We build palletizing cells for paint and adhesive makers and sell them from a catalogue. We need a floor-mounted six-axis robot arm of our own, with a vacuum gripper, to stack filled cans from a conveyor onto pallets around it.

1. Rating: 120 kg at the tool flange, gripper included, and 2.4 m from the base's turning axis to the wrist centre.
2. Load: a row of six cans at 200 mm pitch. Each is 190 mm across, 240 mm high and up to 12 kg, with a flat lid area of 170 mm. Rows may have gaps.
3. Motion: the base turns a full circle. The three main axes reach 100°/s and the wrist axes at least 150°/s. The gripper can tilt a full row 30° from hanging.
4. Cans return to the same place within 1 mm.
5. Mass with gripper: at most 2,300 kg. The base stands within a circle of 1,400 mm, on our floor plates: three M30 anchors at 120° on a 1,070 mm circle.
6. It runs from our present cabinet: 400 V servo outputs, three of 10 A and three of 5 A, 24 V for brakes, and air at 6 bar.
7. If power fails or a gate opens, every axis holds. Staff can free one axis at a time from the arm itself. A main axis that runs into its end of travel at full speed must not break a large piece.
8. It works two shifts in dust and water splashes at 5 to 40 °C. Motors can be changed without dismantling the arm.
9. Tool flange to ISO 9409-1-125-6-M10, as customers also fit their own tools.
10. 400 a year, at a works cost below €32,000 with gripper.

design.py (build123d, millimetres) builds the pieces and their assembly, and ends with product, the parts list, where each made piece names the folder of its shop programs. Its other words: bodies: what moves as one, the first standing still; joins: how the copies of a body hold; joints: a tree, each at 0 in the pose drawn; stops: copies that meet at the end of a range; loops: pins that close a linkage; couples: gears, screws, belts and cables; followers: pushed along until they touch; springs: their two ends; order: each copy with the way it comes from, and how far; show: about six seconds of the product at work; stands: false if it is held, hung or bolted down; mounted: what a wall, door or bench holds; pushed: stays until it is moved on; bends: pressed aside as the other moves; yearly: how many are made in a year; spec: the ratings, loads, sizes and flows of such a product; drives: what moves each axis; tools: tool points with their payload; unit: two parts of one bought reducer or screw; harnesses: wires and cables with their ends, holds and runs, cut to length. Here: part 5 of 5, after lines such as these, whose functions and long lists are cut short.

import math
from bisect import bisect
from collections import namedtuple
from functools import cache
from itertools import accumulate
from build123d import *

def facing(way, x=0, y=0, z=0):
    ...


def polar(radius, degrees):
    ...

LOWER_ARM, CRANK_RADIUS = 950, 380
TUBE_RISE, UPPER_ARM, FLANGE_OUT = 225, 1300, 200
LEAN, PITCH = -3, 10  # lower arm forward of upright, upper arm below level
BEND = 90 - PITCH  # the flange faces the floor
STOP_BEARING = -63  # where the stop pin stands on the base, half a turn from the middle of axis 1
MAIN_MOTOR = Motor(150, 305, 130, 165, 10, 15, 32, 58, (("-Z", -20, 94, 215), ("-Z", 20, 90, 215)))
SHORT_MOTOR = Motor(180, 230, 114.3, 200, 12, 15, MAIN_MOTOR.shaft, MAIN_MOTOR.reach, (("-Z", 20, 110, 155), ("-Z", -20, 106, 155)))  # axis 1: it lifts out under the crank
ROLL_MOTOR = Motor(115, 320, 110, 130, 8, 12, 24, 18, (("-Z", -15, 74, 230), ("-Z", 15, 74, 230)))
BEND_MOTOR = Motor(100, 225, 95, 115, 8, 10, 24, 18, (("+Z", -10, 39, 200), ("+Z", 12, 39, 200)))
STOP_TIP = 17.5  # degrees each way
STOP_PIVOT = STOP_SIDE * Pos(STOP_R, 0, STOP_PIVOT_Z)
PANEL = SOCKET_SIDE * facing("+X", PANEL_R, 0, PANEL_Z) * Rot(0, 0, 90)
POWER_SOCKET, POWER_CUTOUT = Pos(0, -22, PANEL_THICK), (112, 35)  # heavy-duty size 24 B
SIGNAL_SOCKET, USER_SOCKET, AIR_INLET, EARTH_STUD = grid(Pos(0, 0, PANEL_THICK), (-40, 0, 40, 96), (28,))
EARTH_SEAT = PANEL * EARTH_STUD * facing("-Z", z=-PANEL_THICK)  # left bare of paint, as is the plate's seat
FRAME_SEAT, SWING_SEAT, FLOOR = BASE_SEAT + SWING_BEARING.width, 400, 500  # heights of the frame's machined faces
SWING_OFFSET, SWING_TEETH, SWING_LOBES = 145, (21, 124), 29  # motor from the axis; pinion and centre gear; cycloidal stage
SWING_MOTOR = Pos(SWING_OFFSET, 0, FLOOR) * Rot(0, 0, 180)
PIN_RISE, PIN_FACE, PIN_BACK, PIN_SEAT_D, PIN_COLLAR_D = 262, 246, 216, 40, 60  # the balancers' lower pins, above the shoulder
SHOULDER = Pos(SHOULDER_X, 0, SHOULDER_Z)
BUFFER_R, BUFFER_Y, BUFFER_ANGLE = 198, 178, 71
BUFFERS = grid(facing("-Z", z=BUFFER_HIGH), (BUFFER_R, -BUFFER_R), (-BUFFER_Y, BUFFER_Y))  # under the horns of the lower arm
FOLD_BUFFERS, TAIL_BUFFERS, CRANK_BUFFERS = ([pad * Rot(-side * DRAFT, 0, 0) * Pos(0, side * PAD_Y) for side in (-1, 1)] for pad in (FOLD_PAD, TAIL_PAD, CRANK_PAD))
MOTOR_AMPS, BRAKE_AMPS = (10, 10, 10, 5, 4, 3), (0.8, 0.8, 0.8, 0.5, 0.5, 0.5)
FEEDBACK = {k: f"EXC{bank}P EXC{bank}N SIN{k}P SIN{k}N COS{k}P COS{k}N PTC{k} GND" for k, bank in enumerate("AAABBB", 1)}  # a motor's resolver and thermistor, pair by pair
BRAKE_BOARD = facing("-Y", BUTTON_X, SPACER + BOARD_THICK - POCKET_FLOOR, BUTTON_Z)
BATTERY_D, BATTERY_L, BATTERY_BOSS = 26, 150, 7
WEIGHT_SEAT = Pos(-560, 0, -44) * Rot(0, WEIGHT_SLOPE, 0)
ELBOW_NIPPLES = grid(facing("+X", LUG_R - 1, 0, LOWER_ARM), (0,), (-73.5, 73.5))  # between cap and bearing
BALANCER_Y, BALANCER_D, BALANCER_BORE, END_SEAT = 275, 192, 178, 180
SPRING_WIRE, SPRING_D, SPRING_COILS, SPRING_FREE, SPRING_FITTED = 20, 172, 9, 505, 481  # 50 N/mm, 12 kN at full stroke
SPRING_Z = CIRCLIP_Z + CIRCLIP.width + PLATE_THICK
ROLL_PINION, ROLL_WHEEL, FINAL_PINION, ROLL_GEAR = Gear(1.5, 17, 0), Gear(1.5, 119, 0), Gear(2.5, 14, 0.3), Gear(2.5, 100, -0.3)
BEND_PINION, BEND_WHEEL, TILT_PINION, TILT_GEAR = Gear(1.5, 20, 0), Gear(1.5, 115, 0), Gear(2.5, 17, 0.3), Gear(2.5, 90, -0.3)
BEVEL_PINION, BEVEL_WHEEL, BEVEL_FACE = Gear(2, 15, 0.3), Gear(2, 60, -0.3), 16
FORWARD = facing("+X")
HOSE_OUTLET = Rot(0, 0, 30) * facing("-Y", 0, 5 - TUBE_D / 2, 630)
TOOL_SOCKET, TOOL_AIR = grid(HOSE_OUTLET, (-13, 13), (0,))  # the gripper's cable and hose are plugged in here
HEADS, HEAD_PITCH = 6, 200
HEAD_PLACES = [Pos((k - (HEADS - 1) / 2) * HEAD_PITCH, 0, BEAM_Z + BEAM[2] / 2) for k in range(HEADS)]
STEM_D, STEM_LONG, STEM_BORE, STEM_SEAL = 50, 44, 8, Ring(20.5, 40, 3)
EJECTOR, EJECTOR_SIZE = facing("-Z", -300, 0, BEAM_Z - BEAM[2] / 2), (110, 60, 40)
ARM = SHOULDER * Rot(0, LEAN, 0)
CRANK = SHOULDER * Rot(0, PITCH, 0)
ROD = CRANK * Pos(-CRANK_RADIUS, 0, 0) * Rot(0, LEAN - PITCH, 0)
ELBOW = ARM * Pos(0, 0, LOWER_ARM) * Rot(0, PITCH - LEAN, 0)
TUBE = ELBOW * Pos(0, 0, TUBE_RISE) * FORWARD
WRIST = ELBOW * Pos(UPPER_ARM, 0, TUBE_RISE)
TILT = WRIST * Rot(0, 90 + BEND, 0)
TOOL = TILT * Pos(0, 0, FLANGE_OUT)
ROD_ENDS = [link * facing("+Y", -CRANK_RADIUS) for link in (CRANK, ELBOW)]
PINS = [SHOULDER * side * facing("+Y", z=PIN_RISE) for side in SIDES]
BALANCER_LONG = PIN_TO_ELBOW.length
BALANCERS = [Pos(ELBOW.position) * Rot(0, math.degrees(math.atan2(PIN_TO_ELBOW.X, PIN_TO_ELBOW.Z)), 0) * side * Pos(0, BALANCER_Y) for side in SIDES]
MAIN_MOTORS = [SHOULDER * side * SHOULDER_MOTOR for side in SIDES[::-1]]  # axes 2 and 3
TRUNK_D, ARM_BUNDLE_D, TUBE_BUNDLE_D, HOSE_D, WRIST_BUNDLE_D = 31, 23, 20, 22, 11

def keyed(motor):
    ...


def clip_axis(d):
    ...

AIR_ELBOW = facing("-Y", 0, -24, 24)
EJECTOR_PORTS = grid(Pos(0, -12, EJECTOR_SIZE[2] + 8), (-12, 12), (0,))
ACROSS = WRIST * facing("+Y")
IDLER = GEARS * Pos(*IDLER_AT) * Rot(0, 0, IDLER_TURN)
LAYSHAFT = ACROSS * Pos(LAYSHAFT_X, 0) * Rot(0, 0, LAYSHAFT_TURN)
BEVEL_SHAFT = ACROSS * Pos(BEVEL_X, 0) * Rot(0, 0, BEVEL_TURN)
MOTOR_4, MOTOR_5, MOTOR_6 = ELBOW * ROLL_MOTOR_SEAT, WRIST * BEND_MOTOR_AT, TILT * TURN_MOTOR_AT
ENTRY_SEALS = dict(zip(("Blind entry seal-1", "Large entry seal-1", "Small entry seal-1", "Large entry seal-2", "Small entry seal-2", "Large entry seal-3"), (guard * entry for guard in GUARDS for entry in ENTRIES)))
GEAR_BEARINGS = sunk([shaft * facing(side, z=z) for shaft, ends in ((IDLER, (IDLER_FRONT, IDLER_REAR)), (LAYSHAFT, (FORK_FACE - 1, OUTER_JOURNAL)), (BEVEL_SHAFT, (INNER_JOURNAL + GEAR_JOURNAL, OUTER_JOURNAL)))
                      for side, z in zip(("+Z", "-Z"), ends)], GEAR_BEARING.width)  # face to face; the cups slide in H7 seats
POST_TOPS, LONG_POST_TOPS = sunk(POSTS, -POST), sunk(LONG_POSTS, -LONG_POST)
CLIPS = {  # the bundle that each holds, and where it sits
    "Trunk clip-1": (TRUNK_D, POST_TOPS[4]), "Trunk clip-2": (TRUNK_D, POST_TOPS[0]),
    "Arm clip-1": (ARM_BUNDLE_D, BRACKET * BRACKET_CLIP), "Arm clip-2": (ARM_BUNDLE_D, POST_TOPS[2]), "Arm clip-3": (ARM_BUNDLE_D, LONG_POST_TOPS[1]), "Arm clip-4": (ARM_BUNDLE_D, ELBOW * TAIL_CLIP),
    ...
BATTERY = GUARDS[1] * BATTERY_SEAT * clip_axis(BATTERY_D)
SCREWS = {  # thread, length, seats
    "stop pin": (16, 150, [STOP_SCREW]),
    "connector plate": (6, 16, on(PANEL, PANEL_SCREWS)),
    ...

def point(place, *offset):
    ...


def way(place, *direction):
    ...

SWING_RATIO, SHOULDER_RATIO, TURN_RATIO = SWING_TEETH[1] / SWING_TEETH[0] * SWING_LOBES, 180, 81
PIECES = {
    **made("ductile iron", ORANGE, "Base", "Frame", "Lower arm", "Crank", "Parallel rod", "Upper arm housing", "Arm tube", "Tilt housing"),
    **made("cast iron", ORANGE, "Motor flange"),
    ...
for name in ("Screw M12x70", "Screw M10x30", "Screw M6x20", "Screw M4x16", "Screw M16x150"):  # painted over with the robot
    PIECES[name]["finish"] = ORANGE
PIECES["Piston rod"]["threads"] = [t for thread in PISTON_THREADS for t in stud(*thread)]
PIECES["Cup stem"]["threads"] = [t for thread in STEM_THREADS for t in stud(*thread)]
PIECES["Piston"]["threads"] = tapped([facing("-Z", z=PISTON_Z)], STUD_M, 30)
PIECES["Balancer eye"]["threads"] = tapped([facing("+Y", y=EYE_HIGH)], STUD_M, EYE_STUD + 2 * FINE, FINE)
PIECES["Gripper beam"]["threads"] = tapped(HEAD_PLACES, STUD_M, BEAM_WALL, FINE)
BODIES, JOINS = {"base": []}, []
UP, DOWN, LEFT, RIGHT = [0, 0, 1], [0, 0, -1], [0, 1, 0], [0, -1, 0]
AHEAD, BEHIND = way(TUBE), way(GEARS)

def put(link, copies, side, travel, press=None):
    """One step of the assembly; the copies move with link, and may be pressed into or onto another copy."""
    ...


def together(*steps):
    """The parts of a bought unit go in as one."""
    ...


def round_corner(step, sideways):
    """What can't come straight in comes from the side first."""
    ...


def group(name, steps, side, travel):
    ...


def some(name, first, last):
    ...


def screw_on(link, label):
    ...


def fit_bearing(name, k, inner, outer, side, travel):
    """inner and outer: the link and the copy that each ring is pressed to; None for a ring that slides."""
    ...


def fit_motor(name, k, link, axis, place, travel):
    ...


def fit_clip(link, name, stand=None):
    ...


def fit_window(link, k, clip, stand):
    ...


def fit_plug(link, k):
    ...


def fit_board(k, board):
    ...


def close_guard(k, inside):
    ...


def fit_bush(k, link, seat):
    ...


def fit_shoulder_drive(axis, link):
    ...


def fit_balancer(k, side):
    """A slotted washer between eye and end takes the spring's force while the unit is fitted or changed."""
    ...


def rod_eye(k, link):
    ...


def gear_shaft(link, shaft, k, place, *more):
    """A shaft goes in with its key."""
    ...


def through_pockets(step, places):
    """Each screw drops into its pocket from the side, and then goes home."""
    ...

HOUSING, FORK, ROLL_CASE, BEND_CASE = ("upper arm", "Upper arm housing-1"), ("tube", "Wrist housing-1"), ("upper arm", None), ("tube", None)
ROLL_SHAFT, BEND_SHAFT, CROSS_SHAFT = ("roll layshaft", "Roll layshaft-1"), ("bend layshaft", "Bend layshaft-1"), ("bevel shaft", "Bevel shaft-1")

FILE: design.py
ORDER = [  # the base is on an open assembly stand, so that its screws are reached from below
    put("base", "Base-1", UP, 10),
    put("stop pin", "Stop pin-1", UP, 140), screw_on("base", "stop pin"), put("base", "Stop boot-1", UP, 140),
    *group("frame unit", [
        put("frame", "Frame-1", UP, 10), put("frame", "Swing O-ring-1", DOWN, 80),
        together(put("frame", "Swing reducer case-1", DOWN, 170), put("base", "Swing reducer carrier-1", DOWN, 170), put("centre gear", "Swing centre gear-1", DOWN, 170), put("rotor 1", "Swing input gear-1", DOWN, 170, "Swing motor rotor-1")),
        screw_on("frame", "swing case"), put("base", "Hub seal-1", DOWN, 40, "Swing reducer carrier-1"),
        together(put("frame", "Main bearing outer-1", DOWN, 90), put("base", "Main bearing inner-1", DOWN, 90)), screw_on("frame", "outer ring"),
        put("frame", "Sleeve O-ring-1", UP, 20), put("frame", "Cable sleeve-1", UP, 220), screw_on("frame", "sleeve"), fit_plug("frame", 1),
        put("frame", "Balancer pin-1", RIGHT, 50, "Frame-1"), put("frame", "Balancer pin-2", LEFT, 50, "Frame-1"), put("frame", "Pin nut-1", LEFT, 20), put("frame", "Pin nut-2", RIGHT, 20),
        *(put("frame", copy, way(place), 20) for copy, place in zip(some("Buffer", 7, 8), CRANK_BUFFERS)),
        put("frame", "Button membrane-1", LEFT, 20, "Frame-1"), put("frame", "Grommet-1", RIGHT, 30, "Frame-1"), put("frame", "Grommet-2", LEFT, 30, "Frame-1"),
    ], UP, 120),
    screw_on("base", "inner ring"), screw_on("base", "swing carrier"), put("base", "Long clip post-1", DOWN, 10), put("base", "Clip post-5", DOWN, 10),
    *fit_board(1, "Brake board-1"), *fit_board(2, "Measuring board-1"), put("frame", "Harness bracket-1", UP, 20), screw_on("frame", "bracket"),
    *group("lower arm unit", [
        put("lower arm", "Lower arm-1", UP, 10), *group("crank unit", [put("crank", "Crank-1", UP, 10), put("crank", "Dowel-2", RIGHT, 20, "Crank-1")], way(CRANK, -1, 0, 0), 400),
        *group("crank shaft unit", [put("crank", "Crank shaft-1", RIGHT, 10), fit_bearing("Support bearing", 1, ("crank", "Crank shaft-1"), ("lower arm", None), LEFT, 130)], RIGHT, 140), screw_on("crank", "crank"),
        *(put("lower arm", copy, way(ARM * place), 20) for copy, place in zip(some("Buffer", 1, 6) + some("Tail buffer", 1, 2) + some("Grease nipple", 1, 2), BUFFERS + FOLD_BUFFERS + TAIL_BUFFERS + ELBOW_NIPPLES)),
        *(step for k, side in ((1, RIGHT), (2, LEFT)) for step in (
            put("lower arm", f"End cover-{k + 1}", side, 60, "Lower arm-1"), fit_bearing("Elbow bearing", k, ("upper arm", f"Elbow shaft-{k}"), ("lower arm", "Lower arm-1"), side, 50), put("lower arm", f"Elbow seal-{k}", side, 20, "Lower arm-1"))),
    ], UP, 520),
    *fit_shoulder_drive(2, "lower arm"), *fit_shoulder_drive(3, "crank"),
    put("frame", "Motor O-ring-1", UP, 20), *(round_corner(step, [400, 0, 0]) for step in (fit_motor("Swing", 1, "frame", 1, SWING_MOTOR, 82), {**screw_on("frame", "motor 1"), "travel": 250})), put("frame", some("Clip post", 1, 2), UP, 10),
    *group("upper arm unit", [
        put(*HOUSING, UP, 10), fit_bearing("Front bearing", 1, ("tube", "Tube shaft-1"), HOUSING, AHEAD, 70), put("upper arm", "Front seal-1", AHEAD, 30, HOUSING[1]),
        put("tube", "Tube shaft-1", AHEAD, 400), fit_bearing("Rear bearing", 1, ("tube", "Tube shaft-1"), HOUSING, BEHIND, 120),
        *fit_bush(1, *HOUSING), fit_bearing("Gear bearing", 1, ROLL_SHAFT, ROLL_CASE, BEHIND, 110), *gear_shaft(*ROLL_SHAFT, 1, IDLER), put("tube", "Gear shim-1", BEHIND, 90),
        *group("roll gear unit", [put("tube", "Roll gear-1", BEHIND, 10), put("tube", "Gear O-ring-1", AHEAD, 10)], BEHIND, 100), screw_on("tube", "roll gear"),
        put("roll layshaft", "Roll wheel-1", BEHIND, 70, ROLL_SHAFT[1]), fit_bearing("Gear bearing", 2, ROLL_SHAFT, ROLL_CASE, BEHIND, 30),
        put("upper arm", "Roll O-ring-1", AHEAD, 20), *group("motor 4 unit", [fit_motor("Roll", 1, "upper arm", 4, MOTOR_4, 10), put("rotor 4", "Roll pinion-1", BEHIND, 40, "Roll motor rotor-1"), put("rotor 4", "Pinion bearing inner-1", BEHIND, 20, "Roll pinion-1")], AHEAD, 112), screw_on("upper arm", "motor 4"),
        put("upper arm", some("Cover dowel", 1, 2), BEHIND, 20, HOUSING[1]), put("upper arm", "Gear gasket-1", BEHIND, 40),
        *group("gear cover unit", [put("upper arm", "Gear cover-1", BEHIND, 10), *fit_bush(2, "upper arm", "Gear cover-1"), put("upper arm", "Bearing shim-1", AHEAD, 30),
                                   put("upper arm", "Pinion bearing outer-1", AHEAD, 30), put("upper arm", "Bearing plate-1", AHEAD, 20), screw_on("upper arm", "bearing plate")], BEHIND, 40),
        screw_on("upper arm", "gear cover"), put("upper arm", "Rear seal-1", BEHIND, 30, "Gear cover-1"), fit_plug("upper arm", 6), fit_plug("upper arm", 7),
    ], way(ELBOW), 220),
    *(step for k, side in ((1, RIGHT), (2, LEFT)) for step in (put("upper arm", f"Elbow shim-{k}", side, 10), put("upper arm", f"Elbow shaft-{k}", side, 100), screw_on("upper arm", f"elbow {k}"))),
    *group("rod unit", [put("rod", "Parallel rod-1", UP, 10), *rod_eye(1, "crank"), *rod_eye(2, "upper arm"), put("rod", some("Grease nipple", 3, 4), way(ROD, -1, 0, 0), 20)], way(CRANK, -1, 0, 1), 260),
    put("crank", "Rod shaft-1", RIGHT, 200), put("crank", "Rod nut-1", LEFT, 20), put("upper arm", "Rod shaft-2", RIGHT, 200), put("upper arm", "Rod nut-2", LEFT, 20),
    *group("weight unit", [put("crank", "Counterweight-1", UP, 10), put("crank", some("Drive dowel", 1, 2), way(CRANK * WEIGHT_SEAT), 30, "Counterweight-1")], way(CRANK * WEIGHT_SEAT, 0, 0, -1), 60), screw_on("crank", "counterweight"),
    put("tube", "Dowel-3", AHEAD, 20, "Tube shaft-1"), put("tube", "Arm tube-1", AHEAD, 30), screw_on("tube", "arm tube"), put("tube", "Dowel-4", AHEAD, 20, "Arm tube-1"),
    put("tube", ["Signal socket-3", "Air outlet-1"], way(TUBE * HOSE_OUTLET), 30), put("tube", "Hose arm-1", RIGHT, 20), screw_on("tube", "hose arm"),
    *group("wrist unit", [
        put(*FORK, UP, 10), put("tube", "Hub seal-2", LEFT, 90, "Wrist housing-1"),
        fit_bearing("Tilt bearing", 1, ("tilt", "Trunnion-1"), FORK, RIGHT, 40), fit_bearing("Tilt bearing", 2, ("tilt", "Tilt gear-1"), FORK, LEFT, 80),
        *group("tilt unit", [
            put("tilt", "Tilt housing-1", UP, 10),
            *group("drive 6", [together(put("tilt", "Turn reducer case-1", DOWN, 10), put("flange", "Turn reducer carrier-1", DOWN, 10), put("rotor 6", "Turn input gear-1", DOWN, 10, "Turn motor rotor-1")),
                               put("tilt", "Wrist O-ring-2", UP, 30), fit_motor("Turn", 1, "tilt", 6, MOTOR_6, 50), screw_on("tilt", "motor 6")], DOWN, 250),
            screw_on("tilt", "turn case"), put("flange", "Tool flange-1", DOWN, 20), screw_on("flange", "tool flange"), put("flange", "Dowel-1", DOWN, 20, "Tool flange-1"),
        ], AHEAD, 260),
        put("tilt", "Tilt shim-1", RIGHT, 10), put("tilt", "Trunnion-1", RIGHT, 60), screw_on("tilt", "trunnion"), put("tilt", some("Drive dowel", 3, 4), LEFT, 120, "Tilt housing-1"),
        *gear_shaft(*CROSS_SHAFT, 3, BEVEL_SHAFT, put("bevel shaft", "Bevel wheel-1", RIGHT, 100, CROSS_SHAFT[1])), fit_bearing("Gear bearing", 5, CROSS_SHAFT, BEND_CASE, RIGHT, 110),
        *fit_bush(3, *FORK), fit_bearing("Gear bearing", 3, BEND_SHAFT, BEND_CASE, LEFT, 80), *gear_shaft(*BEND_SHAFT, 2, LAYSHAFT),
        put("tilt", "Tilt gear-1", LEFT, 120), screw_on("tilt", "tilt gear"), put("tilt", "End cover-1", LEFT, 50, "Tilt gear-1"), put("bend layshaft", "Bend wheel-1", LEFT, 50, BEND_SHAFT[1]),
        *(fit_bearing("Gear bearing", k, shaft, BEND_CASE, LEFT, 30) for k, shaft in ((4, BEND_SHAFT), (6, CROSS_SHAFT))),
        put("tube", some("Cover dowel", 3, 4), LEFT, 20, FORK[1]), put("tube", "Wrist gasket-1", LEFT, 30),
        *group("wrist cover unit", [put("tube", "Wrist gear cover-1", LEFT, 10), *fit_bush(4, "tube", "Wrist gear cover-1"), put("tube", some("Bearing shim", 2, 3), RIGHT, 30)], LEFT, 40),
        screw_on("tube", "wrist gear cover"), fit_plug("tube", 8), fit_plug("tube", 9),
        put("tube", "Bearing shim-4", RIGHT, 100), put("tube", "Cap O-ring-1", RIGHT, 100), put("tube", "Bearing cap-1", RIGHT, 100), screw_on("tube", "bearing cap"),
        put("tube", "Wrist O-ring-1", BEHIND, 20), *group("motor 5 unit", [fit_motor("Bend", 1, "tube", 5, MOTOR_5, 10), put("rotor 5", "Bevel pinion-1", AHEAD, 40, "Bend motor rotor-1")], BEHIND, 60), screw_on("tube", "motor 5"),
    ], AHEAD, 250),
    *through_pockets(screw_on("tube", "wrist"), SCREWS["wrist"][2]),
    # The harnesses are laid now; the clamps are closed round them, and then the covers
    *fit_clip("base", "Trunk clip-1"), *(step for clip in ("Trunk clip-2", "Arm clip-5", "Arm clip-1") for step in fit_clip("frame", clip)), *fit_clip("upper arm", "Arm clip-4"), *fit_clip("tube", "Wrist clip-1"),
    *fit_window("lower arm", 1, "Arm clip-2", "Clip post-3"), *fit_window("lower arm", 2, "Arm clip-3", "Long clip post-2"), *fit_window("tube", 3, "Tube clip-1", "Clip post-4"),
    *fit_balancer(1, RIGHT), *fit_balancer(2, LEFT),
    *group("connector panel", [put("base", "Connector plate-1", way(PANEL), 10), put("base", ["Power socket-1", "Signal socket-1", "Signal socket-2", "Air inlet-1"], way(PANEL), 30), screw_on("base", "power socket"),
                               put("base", "Earth stud-1", way(PANEL), 20), put("base", "Earth nut-1", way(EARTH_SEAT), 20)], way(PANEL), 40),
    screw_on("base", "connector plate"),
    *close_guard(1, [screw_on("frame", "guard blank")]),
    *close_guard(2, [*group("battery unit", [put("frame", "Battery-1", UP, 10), put("frame", "Battery clip-1", way(BATTERY), 95)], LEFT, 70), screw_on("frame", "Battery clip-1")]),
    put("flange", "Gripper hub-1", DOWN, 20), screw_on("flange", "hub"), put("flange", "Gripper yoke-1", DOWN, 20), screw_on("flange", "yoke"),
    put("flange", "Gripper side-2", LEFT, 20),
    *group("beam unit", [
        put("flange", "Gripper beam-1", DOWN, 10), put("flange", "Beam plug-1", way(TOOL, -1, 0, 0), 30, "Gripper beam-1"), put("flange", "Beam plug-2", way(TOOL, 1, 0, 0), 30, "Gripper beam-1"),
        put("flange", some("Stem seal", 1, HEADS), DOWN, 20), put("flange", some("Cup stem", 1, HEADS), DOWN, 20), put("flange", some("Flow valve", 1, HEADS), DOWN, 20), put("flange", some("Stem seal", HEADS + 1, 2 * HEADS), DOWN, 30),
        *(put("flange", [f"Cup plate-{k + 1}", f"Cup lip-{k + 1}"], DOWN, 30) for k in range(HEADS)), put("flange", "Ejector O-ring-1", UP, 20), put("flange", "Ejector-1", UP, 20), screw_on("flange", "ejector"),
    ], RIGHT, 60),
    screw_on("flange", "gripper side 2"), *(step for clip in some("Hose clip", 1, 3) for step in fit_clip("tube", clip)), *fit_clip("flange", "Hose clip-4"), put("flange", "Gripper side-1", RIGHT, 20), screw_on("flange", "gripper side 1"),
    put("tube", "Window cover-4", LEFT, 20), screw_on("tube", "window 4"), screw_on("tube", "hatch blank"),
    put("upper arm", "Cable hood-1", BEHIND, 130), screw_on("upper arm", "hood"), put("tube", "Wrist gasket-2", RIGHT, 60), put("tube", "Wrist cable cover-1", RIGHT, 60), screw_on("tube", "wrist cable cover"),
    put("frame", "Release label-1", RIGHT, 20),
]
JOINS += [["Battery clip-1", "Battery-1", "clamp"], ["Stop boot-1", "Base-1", "glue"], ["Release label-1", "Frame-1", "glue"]]


def hinge(name, base, link, place, **more):
    return {"name": name, "type": "hinge", "on": base, "moves": link, "at": point(place), "axis": way(place), **more}


def mesh(follower, driver, gears, copies):
    return {"follows": follower, "drive": driver, "ratio": -gears[1].teeth / gears[0].teeth, "between": copies}


def drive(axis, motor, k, rated, speed):
    return {"joint": f"axis {axis}", "by": [f"{motor} motor stator-{k}", f"{motor} motor rotor-{k}"], "rated": rated, "peak": 2.5 * rated, "speed": speed, "brake": True}


SIDEWAYS = facing("+Y")
STROKE = math.dist((0, PIN_RISE), polar(LOWER_ARM, 90 - BUFFER_ANGLE)) - BALANCER_LONG

JOINTS = [
    hinge("axis 1", "base", "frame", Pos(0, 0, FRAME_SEAT), range=[STOP_BEARING, STOP_BEARING + 360]),
    hinge("axis 2", "frame", "lower arm", SHOULDER * SIDEWAYS, range=[-70 - LEAN, 70 - LEAN], after={"axis 3": -PITCH}),
    hinge("axis 3", "frame", "crank", SHOULDER * SIDEWAYS, range=[-28 - PITCH, 105 - PITCH], after={"axis 2": 39 - LEAN}),  # each end is reached only with axis 2 in step: the controller keeps the two within 65 degrees, and the buffers within 67
    hinge("elbow", "lower arm", "upper arm", ELBOW * SIDEWAYS),
    hinge("rod foot", "crank", "rod", ROD_ENDS[0]),
    hinge("axis 4", "upper arm", "tube", TUBE, range=[-300, 300]),
    hinge("axis 5", "tube", "tilt", ACROSS, range=[-120 - BEND, 120 - BEND], after={"axis 6": 90}),  # the gripper must lie across the arm for the whole range
    hinge("axis 6", "tilt", "flange", TOOL, range=[-300, 300]),
    hinge("stop pin", "base", "stop pin", STOP_PIVOT * FORWARD, range=[-STOP_TIP, STOP_TIP], holds_by=["Stop boot-1", "Stop pin-1"]),
    *(hinge(f"balancer {k + 1}", "upper arm", f"balancer {k + 1}", place * SIDEWAYS) for k, place in enumerate(BALANCERS)),
    *({**hinge(f"piston {k + 1}", f"balancer {k + 1}", f"piston {k + 1}", place * facing("-Z", z=SPRING_Z)), "type": "slide", "range": [-1, round(STROKE)]} for k, place in enumerate(BALANCERS)),
    hinge("centre gear", "frame", "centre gear", Pos(0, 0, SWING_SEAT)),
    *(hinge(f"rotor {k + 1}", link, f"rotor {k + 1}", place) for k, (link, place) in enumerate(zip(["frame"] * 3 + ["upper arm", "tube", "tilt"], [SWING_MOTOR, *MAIN_MOTORS, MOTOR_4, MOTOR_5, MOTOR_6]))),
    hinge("roll layshaft", "upper arm", "roll layshaft", GEAR_BEARINGS[0] * facing("-Z")),
    hinge("bend layshaft", "tube", "bend layshaft", GEAR_BEARINGS[2]),
    hinge("bevel shaft", "tube", "bevel shaft", GEAR_BEARINGS[4]),
]

# Supplies, all from the controller's cabinet through the plate in the base:
#   400 V, three phases and earth from one servo drive to each motor: 10 A (25 A peak) for axes 1 to 3; 5, 4 and 3 A for axes 4 to 6.
#   Each motor's earth core has a screw of its own on the socket's shield frame, which is wired to a stud on the plate; it earths the link that carries the motor.
#   The power cables' screens are clamped to that frame and to the plugs' shells; the resolver cables' screens end in the shells and on pins 25 to 27 of the board's plugs.
#   +24V, 3.9 A at most, to the brake board, whose buttons open one brake each by hand, behind a fuse of 6.3 A.
#   A battery unit of 24 V 1.2 Ah, supplied with the robot, stands in this core alone at the cabinet, with a diode against feeding back.
#   RUN, 24 V, 3.9 A, fused at 6.3 A in the cabinet, opens all six brakes; each has a fuse of 1.5 A. The cabinet's stop chain cuts RUN and the drives together, and the brakes fall in.
#   +24VM, 0.15 A, to the measuring board, which reads each motor's resolver and thermistor and answers over RS-422; the battery keeps its turn counts for over a year.
#   USER, 24 V, 0.3 A, and air at 6 bar to the ejector: two outputs for its valves, one input for its vacuum switch.
# All cables are torsion cables for 360 degrees a metre each way, and are clamped untwisted with the axis in the middle of its range.
PHASES, FINE_COLOURS = {"U": "brown", "V": "black", "W": "grey"}, "white brown green yellow grey pink blue red".split()
USER_CORES = [["USER", "brown", 0.1], ["BLOW", "white", 0.1], ["USER0V", "blue", 0.3], ["SUCK", "black", 0.1], ["HELD", "grey", 0.01]]


def socket_end(copy, by, place, **more):
    return {"on": copy, "by": by, "at": point(place), "out": way(place), **more}


def held(clip):
    d, place = CLIPS[clip]
    return {"by": clip, "at": point(place * clip_axis(d)), "along": way(place * clip_axis(d)), "after": clip}


def sealed(entry):
    return {"by": entry, "at": point(ENTRY_SEALS[entry]), "along": way(ENTRY_SEALS[entry], 1, 0, 0), "after": entry}


def inline(kind, out, mates):
    plug, place = INLINE_PLUGS[kind]
    return {"by": plug, "body": "tube", "at": point(TUBE * place), "out": out, "mates": mates, "fitted_in_place": True}


def led(place, *points):
    return [point(place, *p) for p in points]


def tied(*via):
    return {"via": list(via), "cover": "ties"}


def motor_ends(axis, copy, motor, place):
    power, signal = (place * facing(*socket) for socket in motor.sockets)
    return {f"power {axis}": socket_end(copy, "M23 6" if keyed(motor) else "M17 6", power), f"signal {axis}": socket_end(copy, "M12 8", signal)}


def motor_cables(axis):
    """Power from the base, brake from the brake board, resolver and thermistor from the measuring board."""
    k, (power, brake) = axis - 1, ("2.5", "0.5") if axis <= 3 else ("0.75" if axis < 6 else "0.5", "0.25")
    to, signal_to = f"power {axis}", f"signal {axis}"
    return [
        {"kind": f"4x{power} screened torsion robot cable 600 V", "from": "power", "to": to,
         "cores": [*([f"{phase}{axis}", str(3 * k + n), str(n), colour, MOTOR_AMPS[k]] for n, (phase, colour) in enumerate(PHASES.items(), 1)), ["PE", str(24 + axis), "4", "green-yellow", 0]]},
        {"kind": f"2x{brake} torsion robot cable", "from": "brakes", "to": to, "cores": [[f"BRAKE{axis}", str(axis + 6), "5", "brown", BRAKE_AMPS[k]], ["GND", str(axis), "6", "white", BRAKE_AMPS[k]]]},
        {"kind": "8x0.14 screened torsion robot cable", "from": f"resolvers {1 + k // 3}", "to": signal_to,
         "cores": [[net, str(8 * (k % 3) + n + 1), str(n + 1), FINE_COLOURS[n], 0.02] for n, net in enumerate(FEEDBACK[axis].split())]},
    ]


def gripper_lines(cable, hose):
    cores = [[net, str(n), str(n), colour, amps] for n, (net, colour, amps) in enumerate(USER_CORES, 1)]
    return [{"kind": "5x0.25 torsion robot cable", "from": cable[0], "to": cable[1], "cores": cores}, {"kind": "PU hose 8x6", "d": 8, "from": hose[0], "to": hose[1]}]


INLINE_PLUGS = {"power": ("M17 6", Pos(-14, -42, 660)), "signal": ("M12 8", Pos(-38, -32, 660))}  # in the tube, opposite the front hatch
DRESS_LOOP = [*led(TUBE, (-210, -140, 956), (-100, -200, 1045)), *led(Pos(TOOL.position), (-190, -240, 190), (-125, -250, 50), (10, -230, -5), (145, -160, 45), (235, -70, 80), (295, 10, 10))]
ROBOT_HARNESS = {
    "name": "Robot", "after": "@wrist unit",
    "ends": {
        "power": socket_end("Connector plate-1", "heavy-duty 32", PANEL * POWER_SOCKET * facing("-Z", z=-16), drawn="Power socket-1", amps=16, mm2=4),
        "signal": socket_end("Connector plate-1", "M12 8", PANEL * SIGNAL_SOCKET * facing("-Z", z=-12), drawn="Signal socket-1"),
        "user": socket_end("Connector plate-1", "M12 8", PANEL * USER_SOCKET * facing("-Z", z=-12), drawn="Signal socket-2", keyed="yellow ring"),
        "earth": {"on": "Earth stud-1", "by": "ring M6", "at": point(EARTH_SEAT), "out": DOWN, "row": way(EARTH_SEAT)},
        "air": socket_end("Air inlet-1", "fitting", PANEL * AIR_INLET * facing("-Z", z=-12)),
        **{name: {"board": "Brake board-1", "ref": f"J{k}", "out": way(BRAKE_BOARD, 1, 0, 0)} for k, name in enumerate(("brake supply", "brakes"), 1)},
        **{name: {"board": "Measuring board-1", "ref": f"J{k}", "keyed": "numbered sleeve"} for k, name in enumerate(("serial", "resolvers 1", "resolvers 2"), 1)},
        **motor_ends(1, "Swing motor housing-1", SHORT_MOTOR, SWING_MOTOR),
        **{name: end for k, place in enumerate(MAIN_MOTORS, 1) for name, end in motor_ends(k + 1, f"Main motor housing-{k}", MAIN_MOTOR, place).items()},
        **motor_ends(4, "Roll motor housing-1", ROLL_MOTOR, MOTOR_4), **motor_ends(5, "Bend motor housing-1", BEND_MOTOR, MOTOR_5),
        **{f"{kind} 6": inline(kind, BEHIND, f"Motor 6 lead.{kind}") for kind in INLINE_PLUGS},
        "tool": socket_end("Arm tube-1", "M12 8", TUBE * TOOL_SOCKET * facing("-Z", z=-12), drawn="Signal socket-3", fitted_in_place=True),
        "tool air": socket_end("Air outlet-1", "fitting", TUBE * TOOL_AIR * facing("-Z", z=-12)),
    },
    "holds": {
        **{clip: held(clip) for clip in CLIPS if clip.startswith(("Trunk", "Arm", "Tube"))},
        **{entry: sealed(entry) for entry in list(ENTRY_SEALS)[1:]},
        "left": {"at": point(POST_TOPS[0] * clip_axis(TRUNK_D), 0, 0, -30), "along": held("Trunk clip-2")["along"]},
        "right": {"at": [268, -92, 565], "along": [-3, -2, 0]},
    },
    "runs": [
        tied("power", 300, "Trunk clip-1"), *([end, 300, "Trunk clip-1"] for end in ("signal", "user", "air")), ["power", 130, "earth"],
        ["Trunk clip-1", 960, [-40, 20, 110], [0, 0, 230], [0, 0, 500], [-30, 50, 590], [20, 120, 590], "Trunk clip-2"],
        ["Trunk clip-2", 310, [-10, 140, 555], [-20, 220, 530], "Small entry seal-2", 34, "serial"],
        ["Trunk clip-2", 325, [-20, 130, 550], [-55, 220, 530], "Large entry seal-2", 34, "resolvers 1"],
        ["Trunk clip-2", 270, [10, 150, 560], [10, 220, 530], "Large entry seal-3", 34, "resolvers 2"],
        ["left", 510, [190, 195, 600], [184, 310, 655], [175, 400, 740], "power 2"],
        ["left", 500, [200, 205, 605], [197, 310, 655], [203, 410, 740], "signal 2"],
        tied("Trunk clip-2", 30, "left", 340, [210, 170, 560], [305, 100, 570], "Arm clip-5", 110, "right"),
        ["right", 195, [185, -125, 535], "power 1"], ["right", 135, "signal 1"],
        ["right", 515, [205, -200, 610], [192, -310, 655], [200, -400, 740], "power 3"],
        ["right", 540, [190, -200, 605], [179, -310, 655], [172, -410, 740], "signal 3"],
        ["right", 350, [170, -200, 570], [110, -270, 630], "Small entry seal-1", 40, "brake supply"], tied("right", 360, [170, -190, 590], [115, -265, 660], "Large entry seal-1"), ["Large entry seal-1", 29, "brakes"],
        tied("left", 240, [160, 160, 570], [235, 130, 610], "Arm clip-1"),
        ["Arm clip-1", 685, *led(ARM, (40, 122, 0), (45, 112, 200)), "Arm clip-2"], tied("Arm clip-2", 325, "Arm clip-3"),
        ["Arm clip-3", 635, *led(ELBOW, (10, 10, -40), (-80, 50, 45), (-200, 115, 45)), "Arm clip-4"],
        ["Arm clip-4", 430, *led(ELBOW, (-200, 175, 90), (-150, 215, 190)), "power 4"], ["Arm clip-4", 410, *led(ELBOW, (-190, 160, 80), (-130, 185, 190)), "signal 4"],
        ["Arm clip-4", 1200, *led(ELBOW, (-385, 110, 80), (-425, 60, 170), (-360, 0, TUBE_RISE), (300, 0, TUBE_RISE)), "Tube clip-1"],
        ["Tube clip-1", 255, "power 5"], ["Tube clip-1", 270, "signal 5"], ["Tube clip-1", 150, "power 6"], ["Tube clip-1", 160, "signal 6"], ["Tube clip-1", 200, "tool"], ["Tube clip-1", 200, "tool air"],
    ],
    "wires": [["PE", "power.31", "earth.1", "2.5 mm2 green-yellow"]],  # 25 to 32 are the shield frame's earth screws
    "cables": [
        *(cable for axis in range(1, 7) for cable in motor_cables(axis)),
        {"kind": "4x0.75 torsion robot cable", "from": "power", "to": "brake supply", "cores": [[net, str(18 + n), str(n), FINE_COLOURS[n - 1], amps] for n, (net, amps) in enumerate((("GND", 2), ("GND", 2), ("RUN", 4), ("+24V", 4)), 1)]},
        {"kind": "6x0.14 screened torsion robot cable", "from": "signal", "to": "serial", "cores": [[net, str(n), str(n), FINE_COLOURS[n - 1], 0.15] for n, net in enumerate("+24VM GND TXP TXN RXP RXN".split(), 1)]},
        *gripper_lines(("user", "tool"), ("air", "tool air")),
    ],
}
HARNESSES = [ROBOT_HARNESS, {
    "name": "Motor 6 lead", "after": "@motor 5 unit",
    "ends": {**{kind: inline(kind, AHEAD, f"Robot.{kind} 6") for kind in INLINE_PLUGS}, "motor": socket_end("Turn motor housing-1", "lead", TILT * facing("-Y", y=-50), pitch=0)},
    "holds": {"fork": {"at": point(TUBE, -8, -62, 800), "along": AHEAD}, "clip": held("Wrist clip-1")},
    "runs": [["power", 94, "fork"], ["signal", 115, "fork"], tied("fork", 390, *led(WRIST, (-340, -64, 0), (-280, -66, 0)), "clip"),
             ["clip", 530, *led(WRIST, (-60, -134, 75), (30, -135, 85), (85, -138, 20), (60, -148, -45), (8, -135, -22), (0, -85, 0)), "motor"]],
    "cables": [{**cable, "from": end, "to": "motor", "cores": [[net, pin, str(int(pin) + before), *rest] for net, _, pin, *rest in cable["cores"]]}
               for cable, (end, before) in zip(motor_cables(6), (("power", 0), ("power", 0), ("signal", 6)))],
}, {
    "name": "Gripper", "after": "@beam unit",
    "ends": {
        "plug": socket_end("Signal socket-3", "M12 8", TUBE * TOOL_SOCKET * Pos(0, 0, 18), exit=BEHIND), "air": socket_end("Air outlet-1", "fitting", TUBE * TOOL_AIR * AIR_ELBOW),
        "valves": socket_end("Ejector-1", "M12 5", TOOL * EJECTOR * EJECTOR_PORTS[0]), "ejector": socket_end("Ejector-1", "fitting", TOOL * EJECTOR * EJECTOR_PORTS[1]),
    },
    "holds": {clip: held(clip) for clip in some("Hose clip", 1, 4)},
    "runs": [["plug", 135, "Hose clip-1"], ["air", 130, "Hose clip-1"],
             {"via": ["Hose clip-1", 237, *led(TUBE, (-70, -110, 420)), "Hose clip-2", 386, "Hose clip-3", 1620, *DRESS_LOOP, "Hose clip-4"], "cover": "conduit 17"},
             ["Hose clip-4", 57, "valves"], ["Hose clip-4", 94, "ejector"]],
    "cables": gripper_lines(("plug", "valves"), ("air", "ejector")),
}, {
    "name": "Battery lead", "after": "@battery unit",
    "ends": {"battery": socket_end("Battery-1", "lead", BATTERY * facing("-X", -BATTERY_D / 2, 0, BATTERY_L / 2 - 25)), "board": {"board": "Measuring board-1", "ref": "J4"}},
    "runs": [["battery", 130, "board"]],
    "wires": [["BAT", "battery.1", "board.1", "AWG24 red", 0.05], ["GND", "battery.2", "board.2", "AWG24 black", 0.05]],
}]

product = {
    "name": "Six-axis palletizing robot, 2.4 m, 120 kg, with can gripper",
    "yearly": 400,
    "pieces": PIECES,
    "bodies": BODIES,
    "joins": JOINS,
    "joints": JOINTS,
    "loops": [{"between": ["rod", "upper arm"], "at": point(ROD_ENDS[1]), "axis": LEFT},
              *({"between": [f"piston {k + 1}", "frame"], "at": point(pin, 0, 0, BALANCER_Y), "axis": LEFT} for k, pin in enumerate(PINS))],
    "couples": [
        {"follows": "centre gear", "drive": "axis 1", "ratio": SWING_LOBES, "between": ["Swing centre gear-1", "Swing reducer case-1"], "unit": True},
        {"follows": "rotor 1", "drive": "centre gear", "ratio": -SWING_RATIO / SWING_LOBES, "between": ["Swing input gear-1", "Swing centre gear-1"], "unit": True},
        {"follows": "rotor 2", "drive": "axis 2", "ratio": SHOULDER_RATIO, "between": ["Shoulder input gear-1", "Shoulder reducer carrier-1"], "unit": True},
        {"follows": "rotor 3", "drive": "axis 3", "ratio": -SHOULDER_RATIO, "between": ["Shoulder input gear-2", "Shoulder reducer carrier-2"], "unit": True},
        mesh("roll layshaft", "axis 4", (FINAL_PINION, ROLL_GEAR), ["Roll layshaft-1", "Roll gear-1"]),
        mesh("rotor 4", "roll layshaft", (ROLL_PINION, ROLL_WHEEL), ["Roll pinion-1", "Roll wheel-1"]),
        mesh("bend layshaft", "axis 5", (TILT_PINION, TILT_GEAR), ["Bend layshaft-1", "Tilt gear-1"]),
        mesh("bevel shaft", "bend layshaft", (BEND_PINION, BEND_WHEEL), ["Bevel shaft-1", "Bend wheel-1"]),
        mesh("rotor 5", "bevel shaft", (BEVEL_PINION, BEVEL_WHEEL), ["Bevel pinion-1", "Bevel wheel-1"]),
        {"follows": "rotor 6", "drive": "axis 6", "ratio": -TURN_RATIO, "between": ["Turn input gear-1", "Turn reducer carrier-1"], "unit": True},
    ],
    "followers": [{"joint": "stop pin", "between": ["Stop pin-1", "Frame-1"], "pushed": True}],  # the pin tips, so that axis 1 makes a full turn
    "stops": [{"joint": "stop pin", "at": end, "between": ["Stop pin-1", "Base-1"]} for end in (-STOP_TIP, STOP_TIP)],
    "bends": [["Stop boot-1", "Stop pin-1"]],
    "springs": [{"copy": f"Balancer spring-{k + 1}", "from": [f"balancer {k + 1}", point(place, 0, 0, SPRING_Z)], "to": [f"piston {k + 1}", point(place, 0, 0, SPRING_Z + SPRING_FITTED)]} for k, place in enumerate(BALANCERS)],
    "drives": [drive(1, "Swing", 1, 2660, 100), drive(2, "Main", 1, 2800, 100), drive(3, "Main", 2, 2800, 100), drive(4, "Roll", 1, 600, 210), drive(5, "Bend", 1, 600, 150), drive(6, "Turn", 1, 280, 210)],
    "tools": [{"on": "Tool flange-1", "at": point(TOOL), "payload_kg": 120}],
    "harnesses": HARNESSES,
    "order": ORDER,
    "show": [
        {"move": {"axis 3": -16, "axis 5": 16}, "seconds": 0.8},
        {"move": {"axis 1": 130, "axis 6": 90, "axis 4": 15}, "seconds": 1.5},
        {"move": {"axis 2": 42, "axis 3": 26, "axis 5": -26, "axis 4": 0}, "seconds": 1},
        {"move": {"axis 2": -6, "axis 3": -16, "axis 5": 16}, "seconds": 1},
        {"move": {"axis 1": -55, "axis 6": -55}, "seconds": 2},
        {"move": {"axis 1": 0, "axis 2": 0, "axis 3": 0, "axis 5": 0, "axis 6": 0}, "seconds": 1},
    ],
    "stands": False,
    "mounted": ["Base-1"],  # on three anchors M30, in a fenced cell whose gates are in the stop chain
    "spec": {
        "grams": 1870000 + 30000,
        "volts": 400, "mates": [["Tool flange-1", "PCD 125"]],
        "flows": [{"of": "air", "bar": 0.7, "in": point(TOOL * head, 0, 0, STEM_LONG), "out": point(TOOL * EJECTOR, 0, 0, 5), "bore": 6} for head in HEAD_PLACES],  # 0.7 bar below the air outside, drawn off by the ejector
    },
}
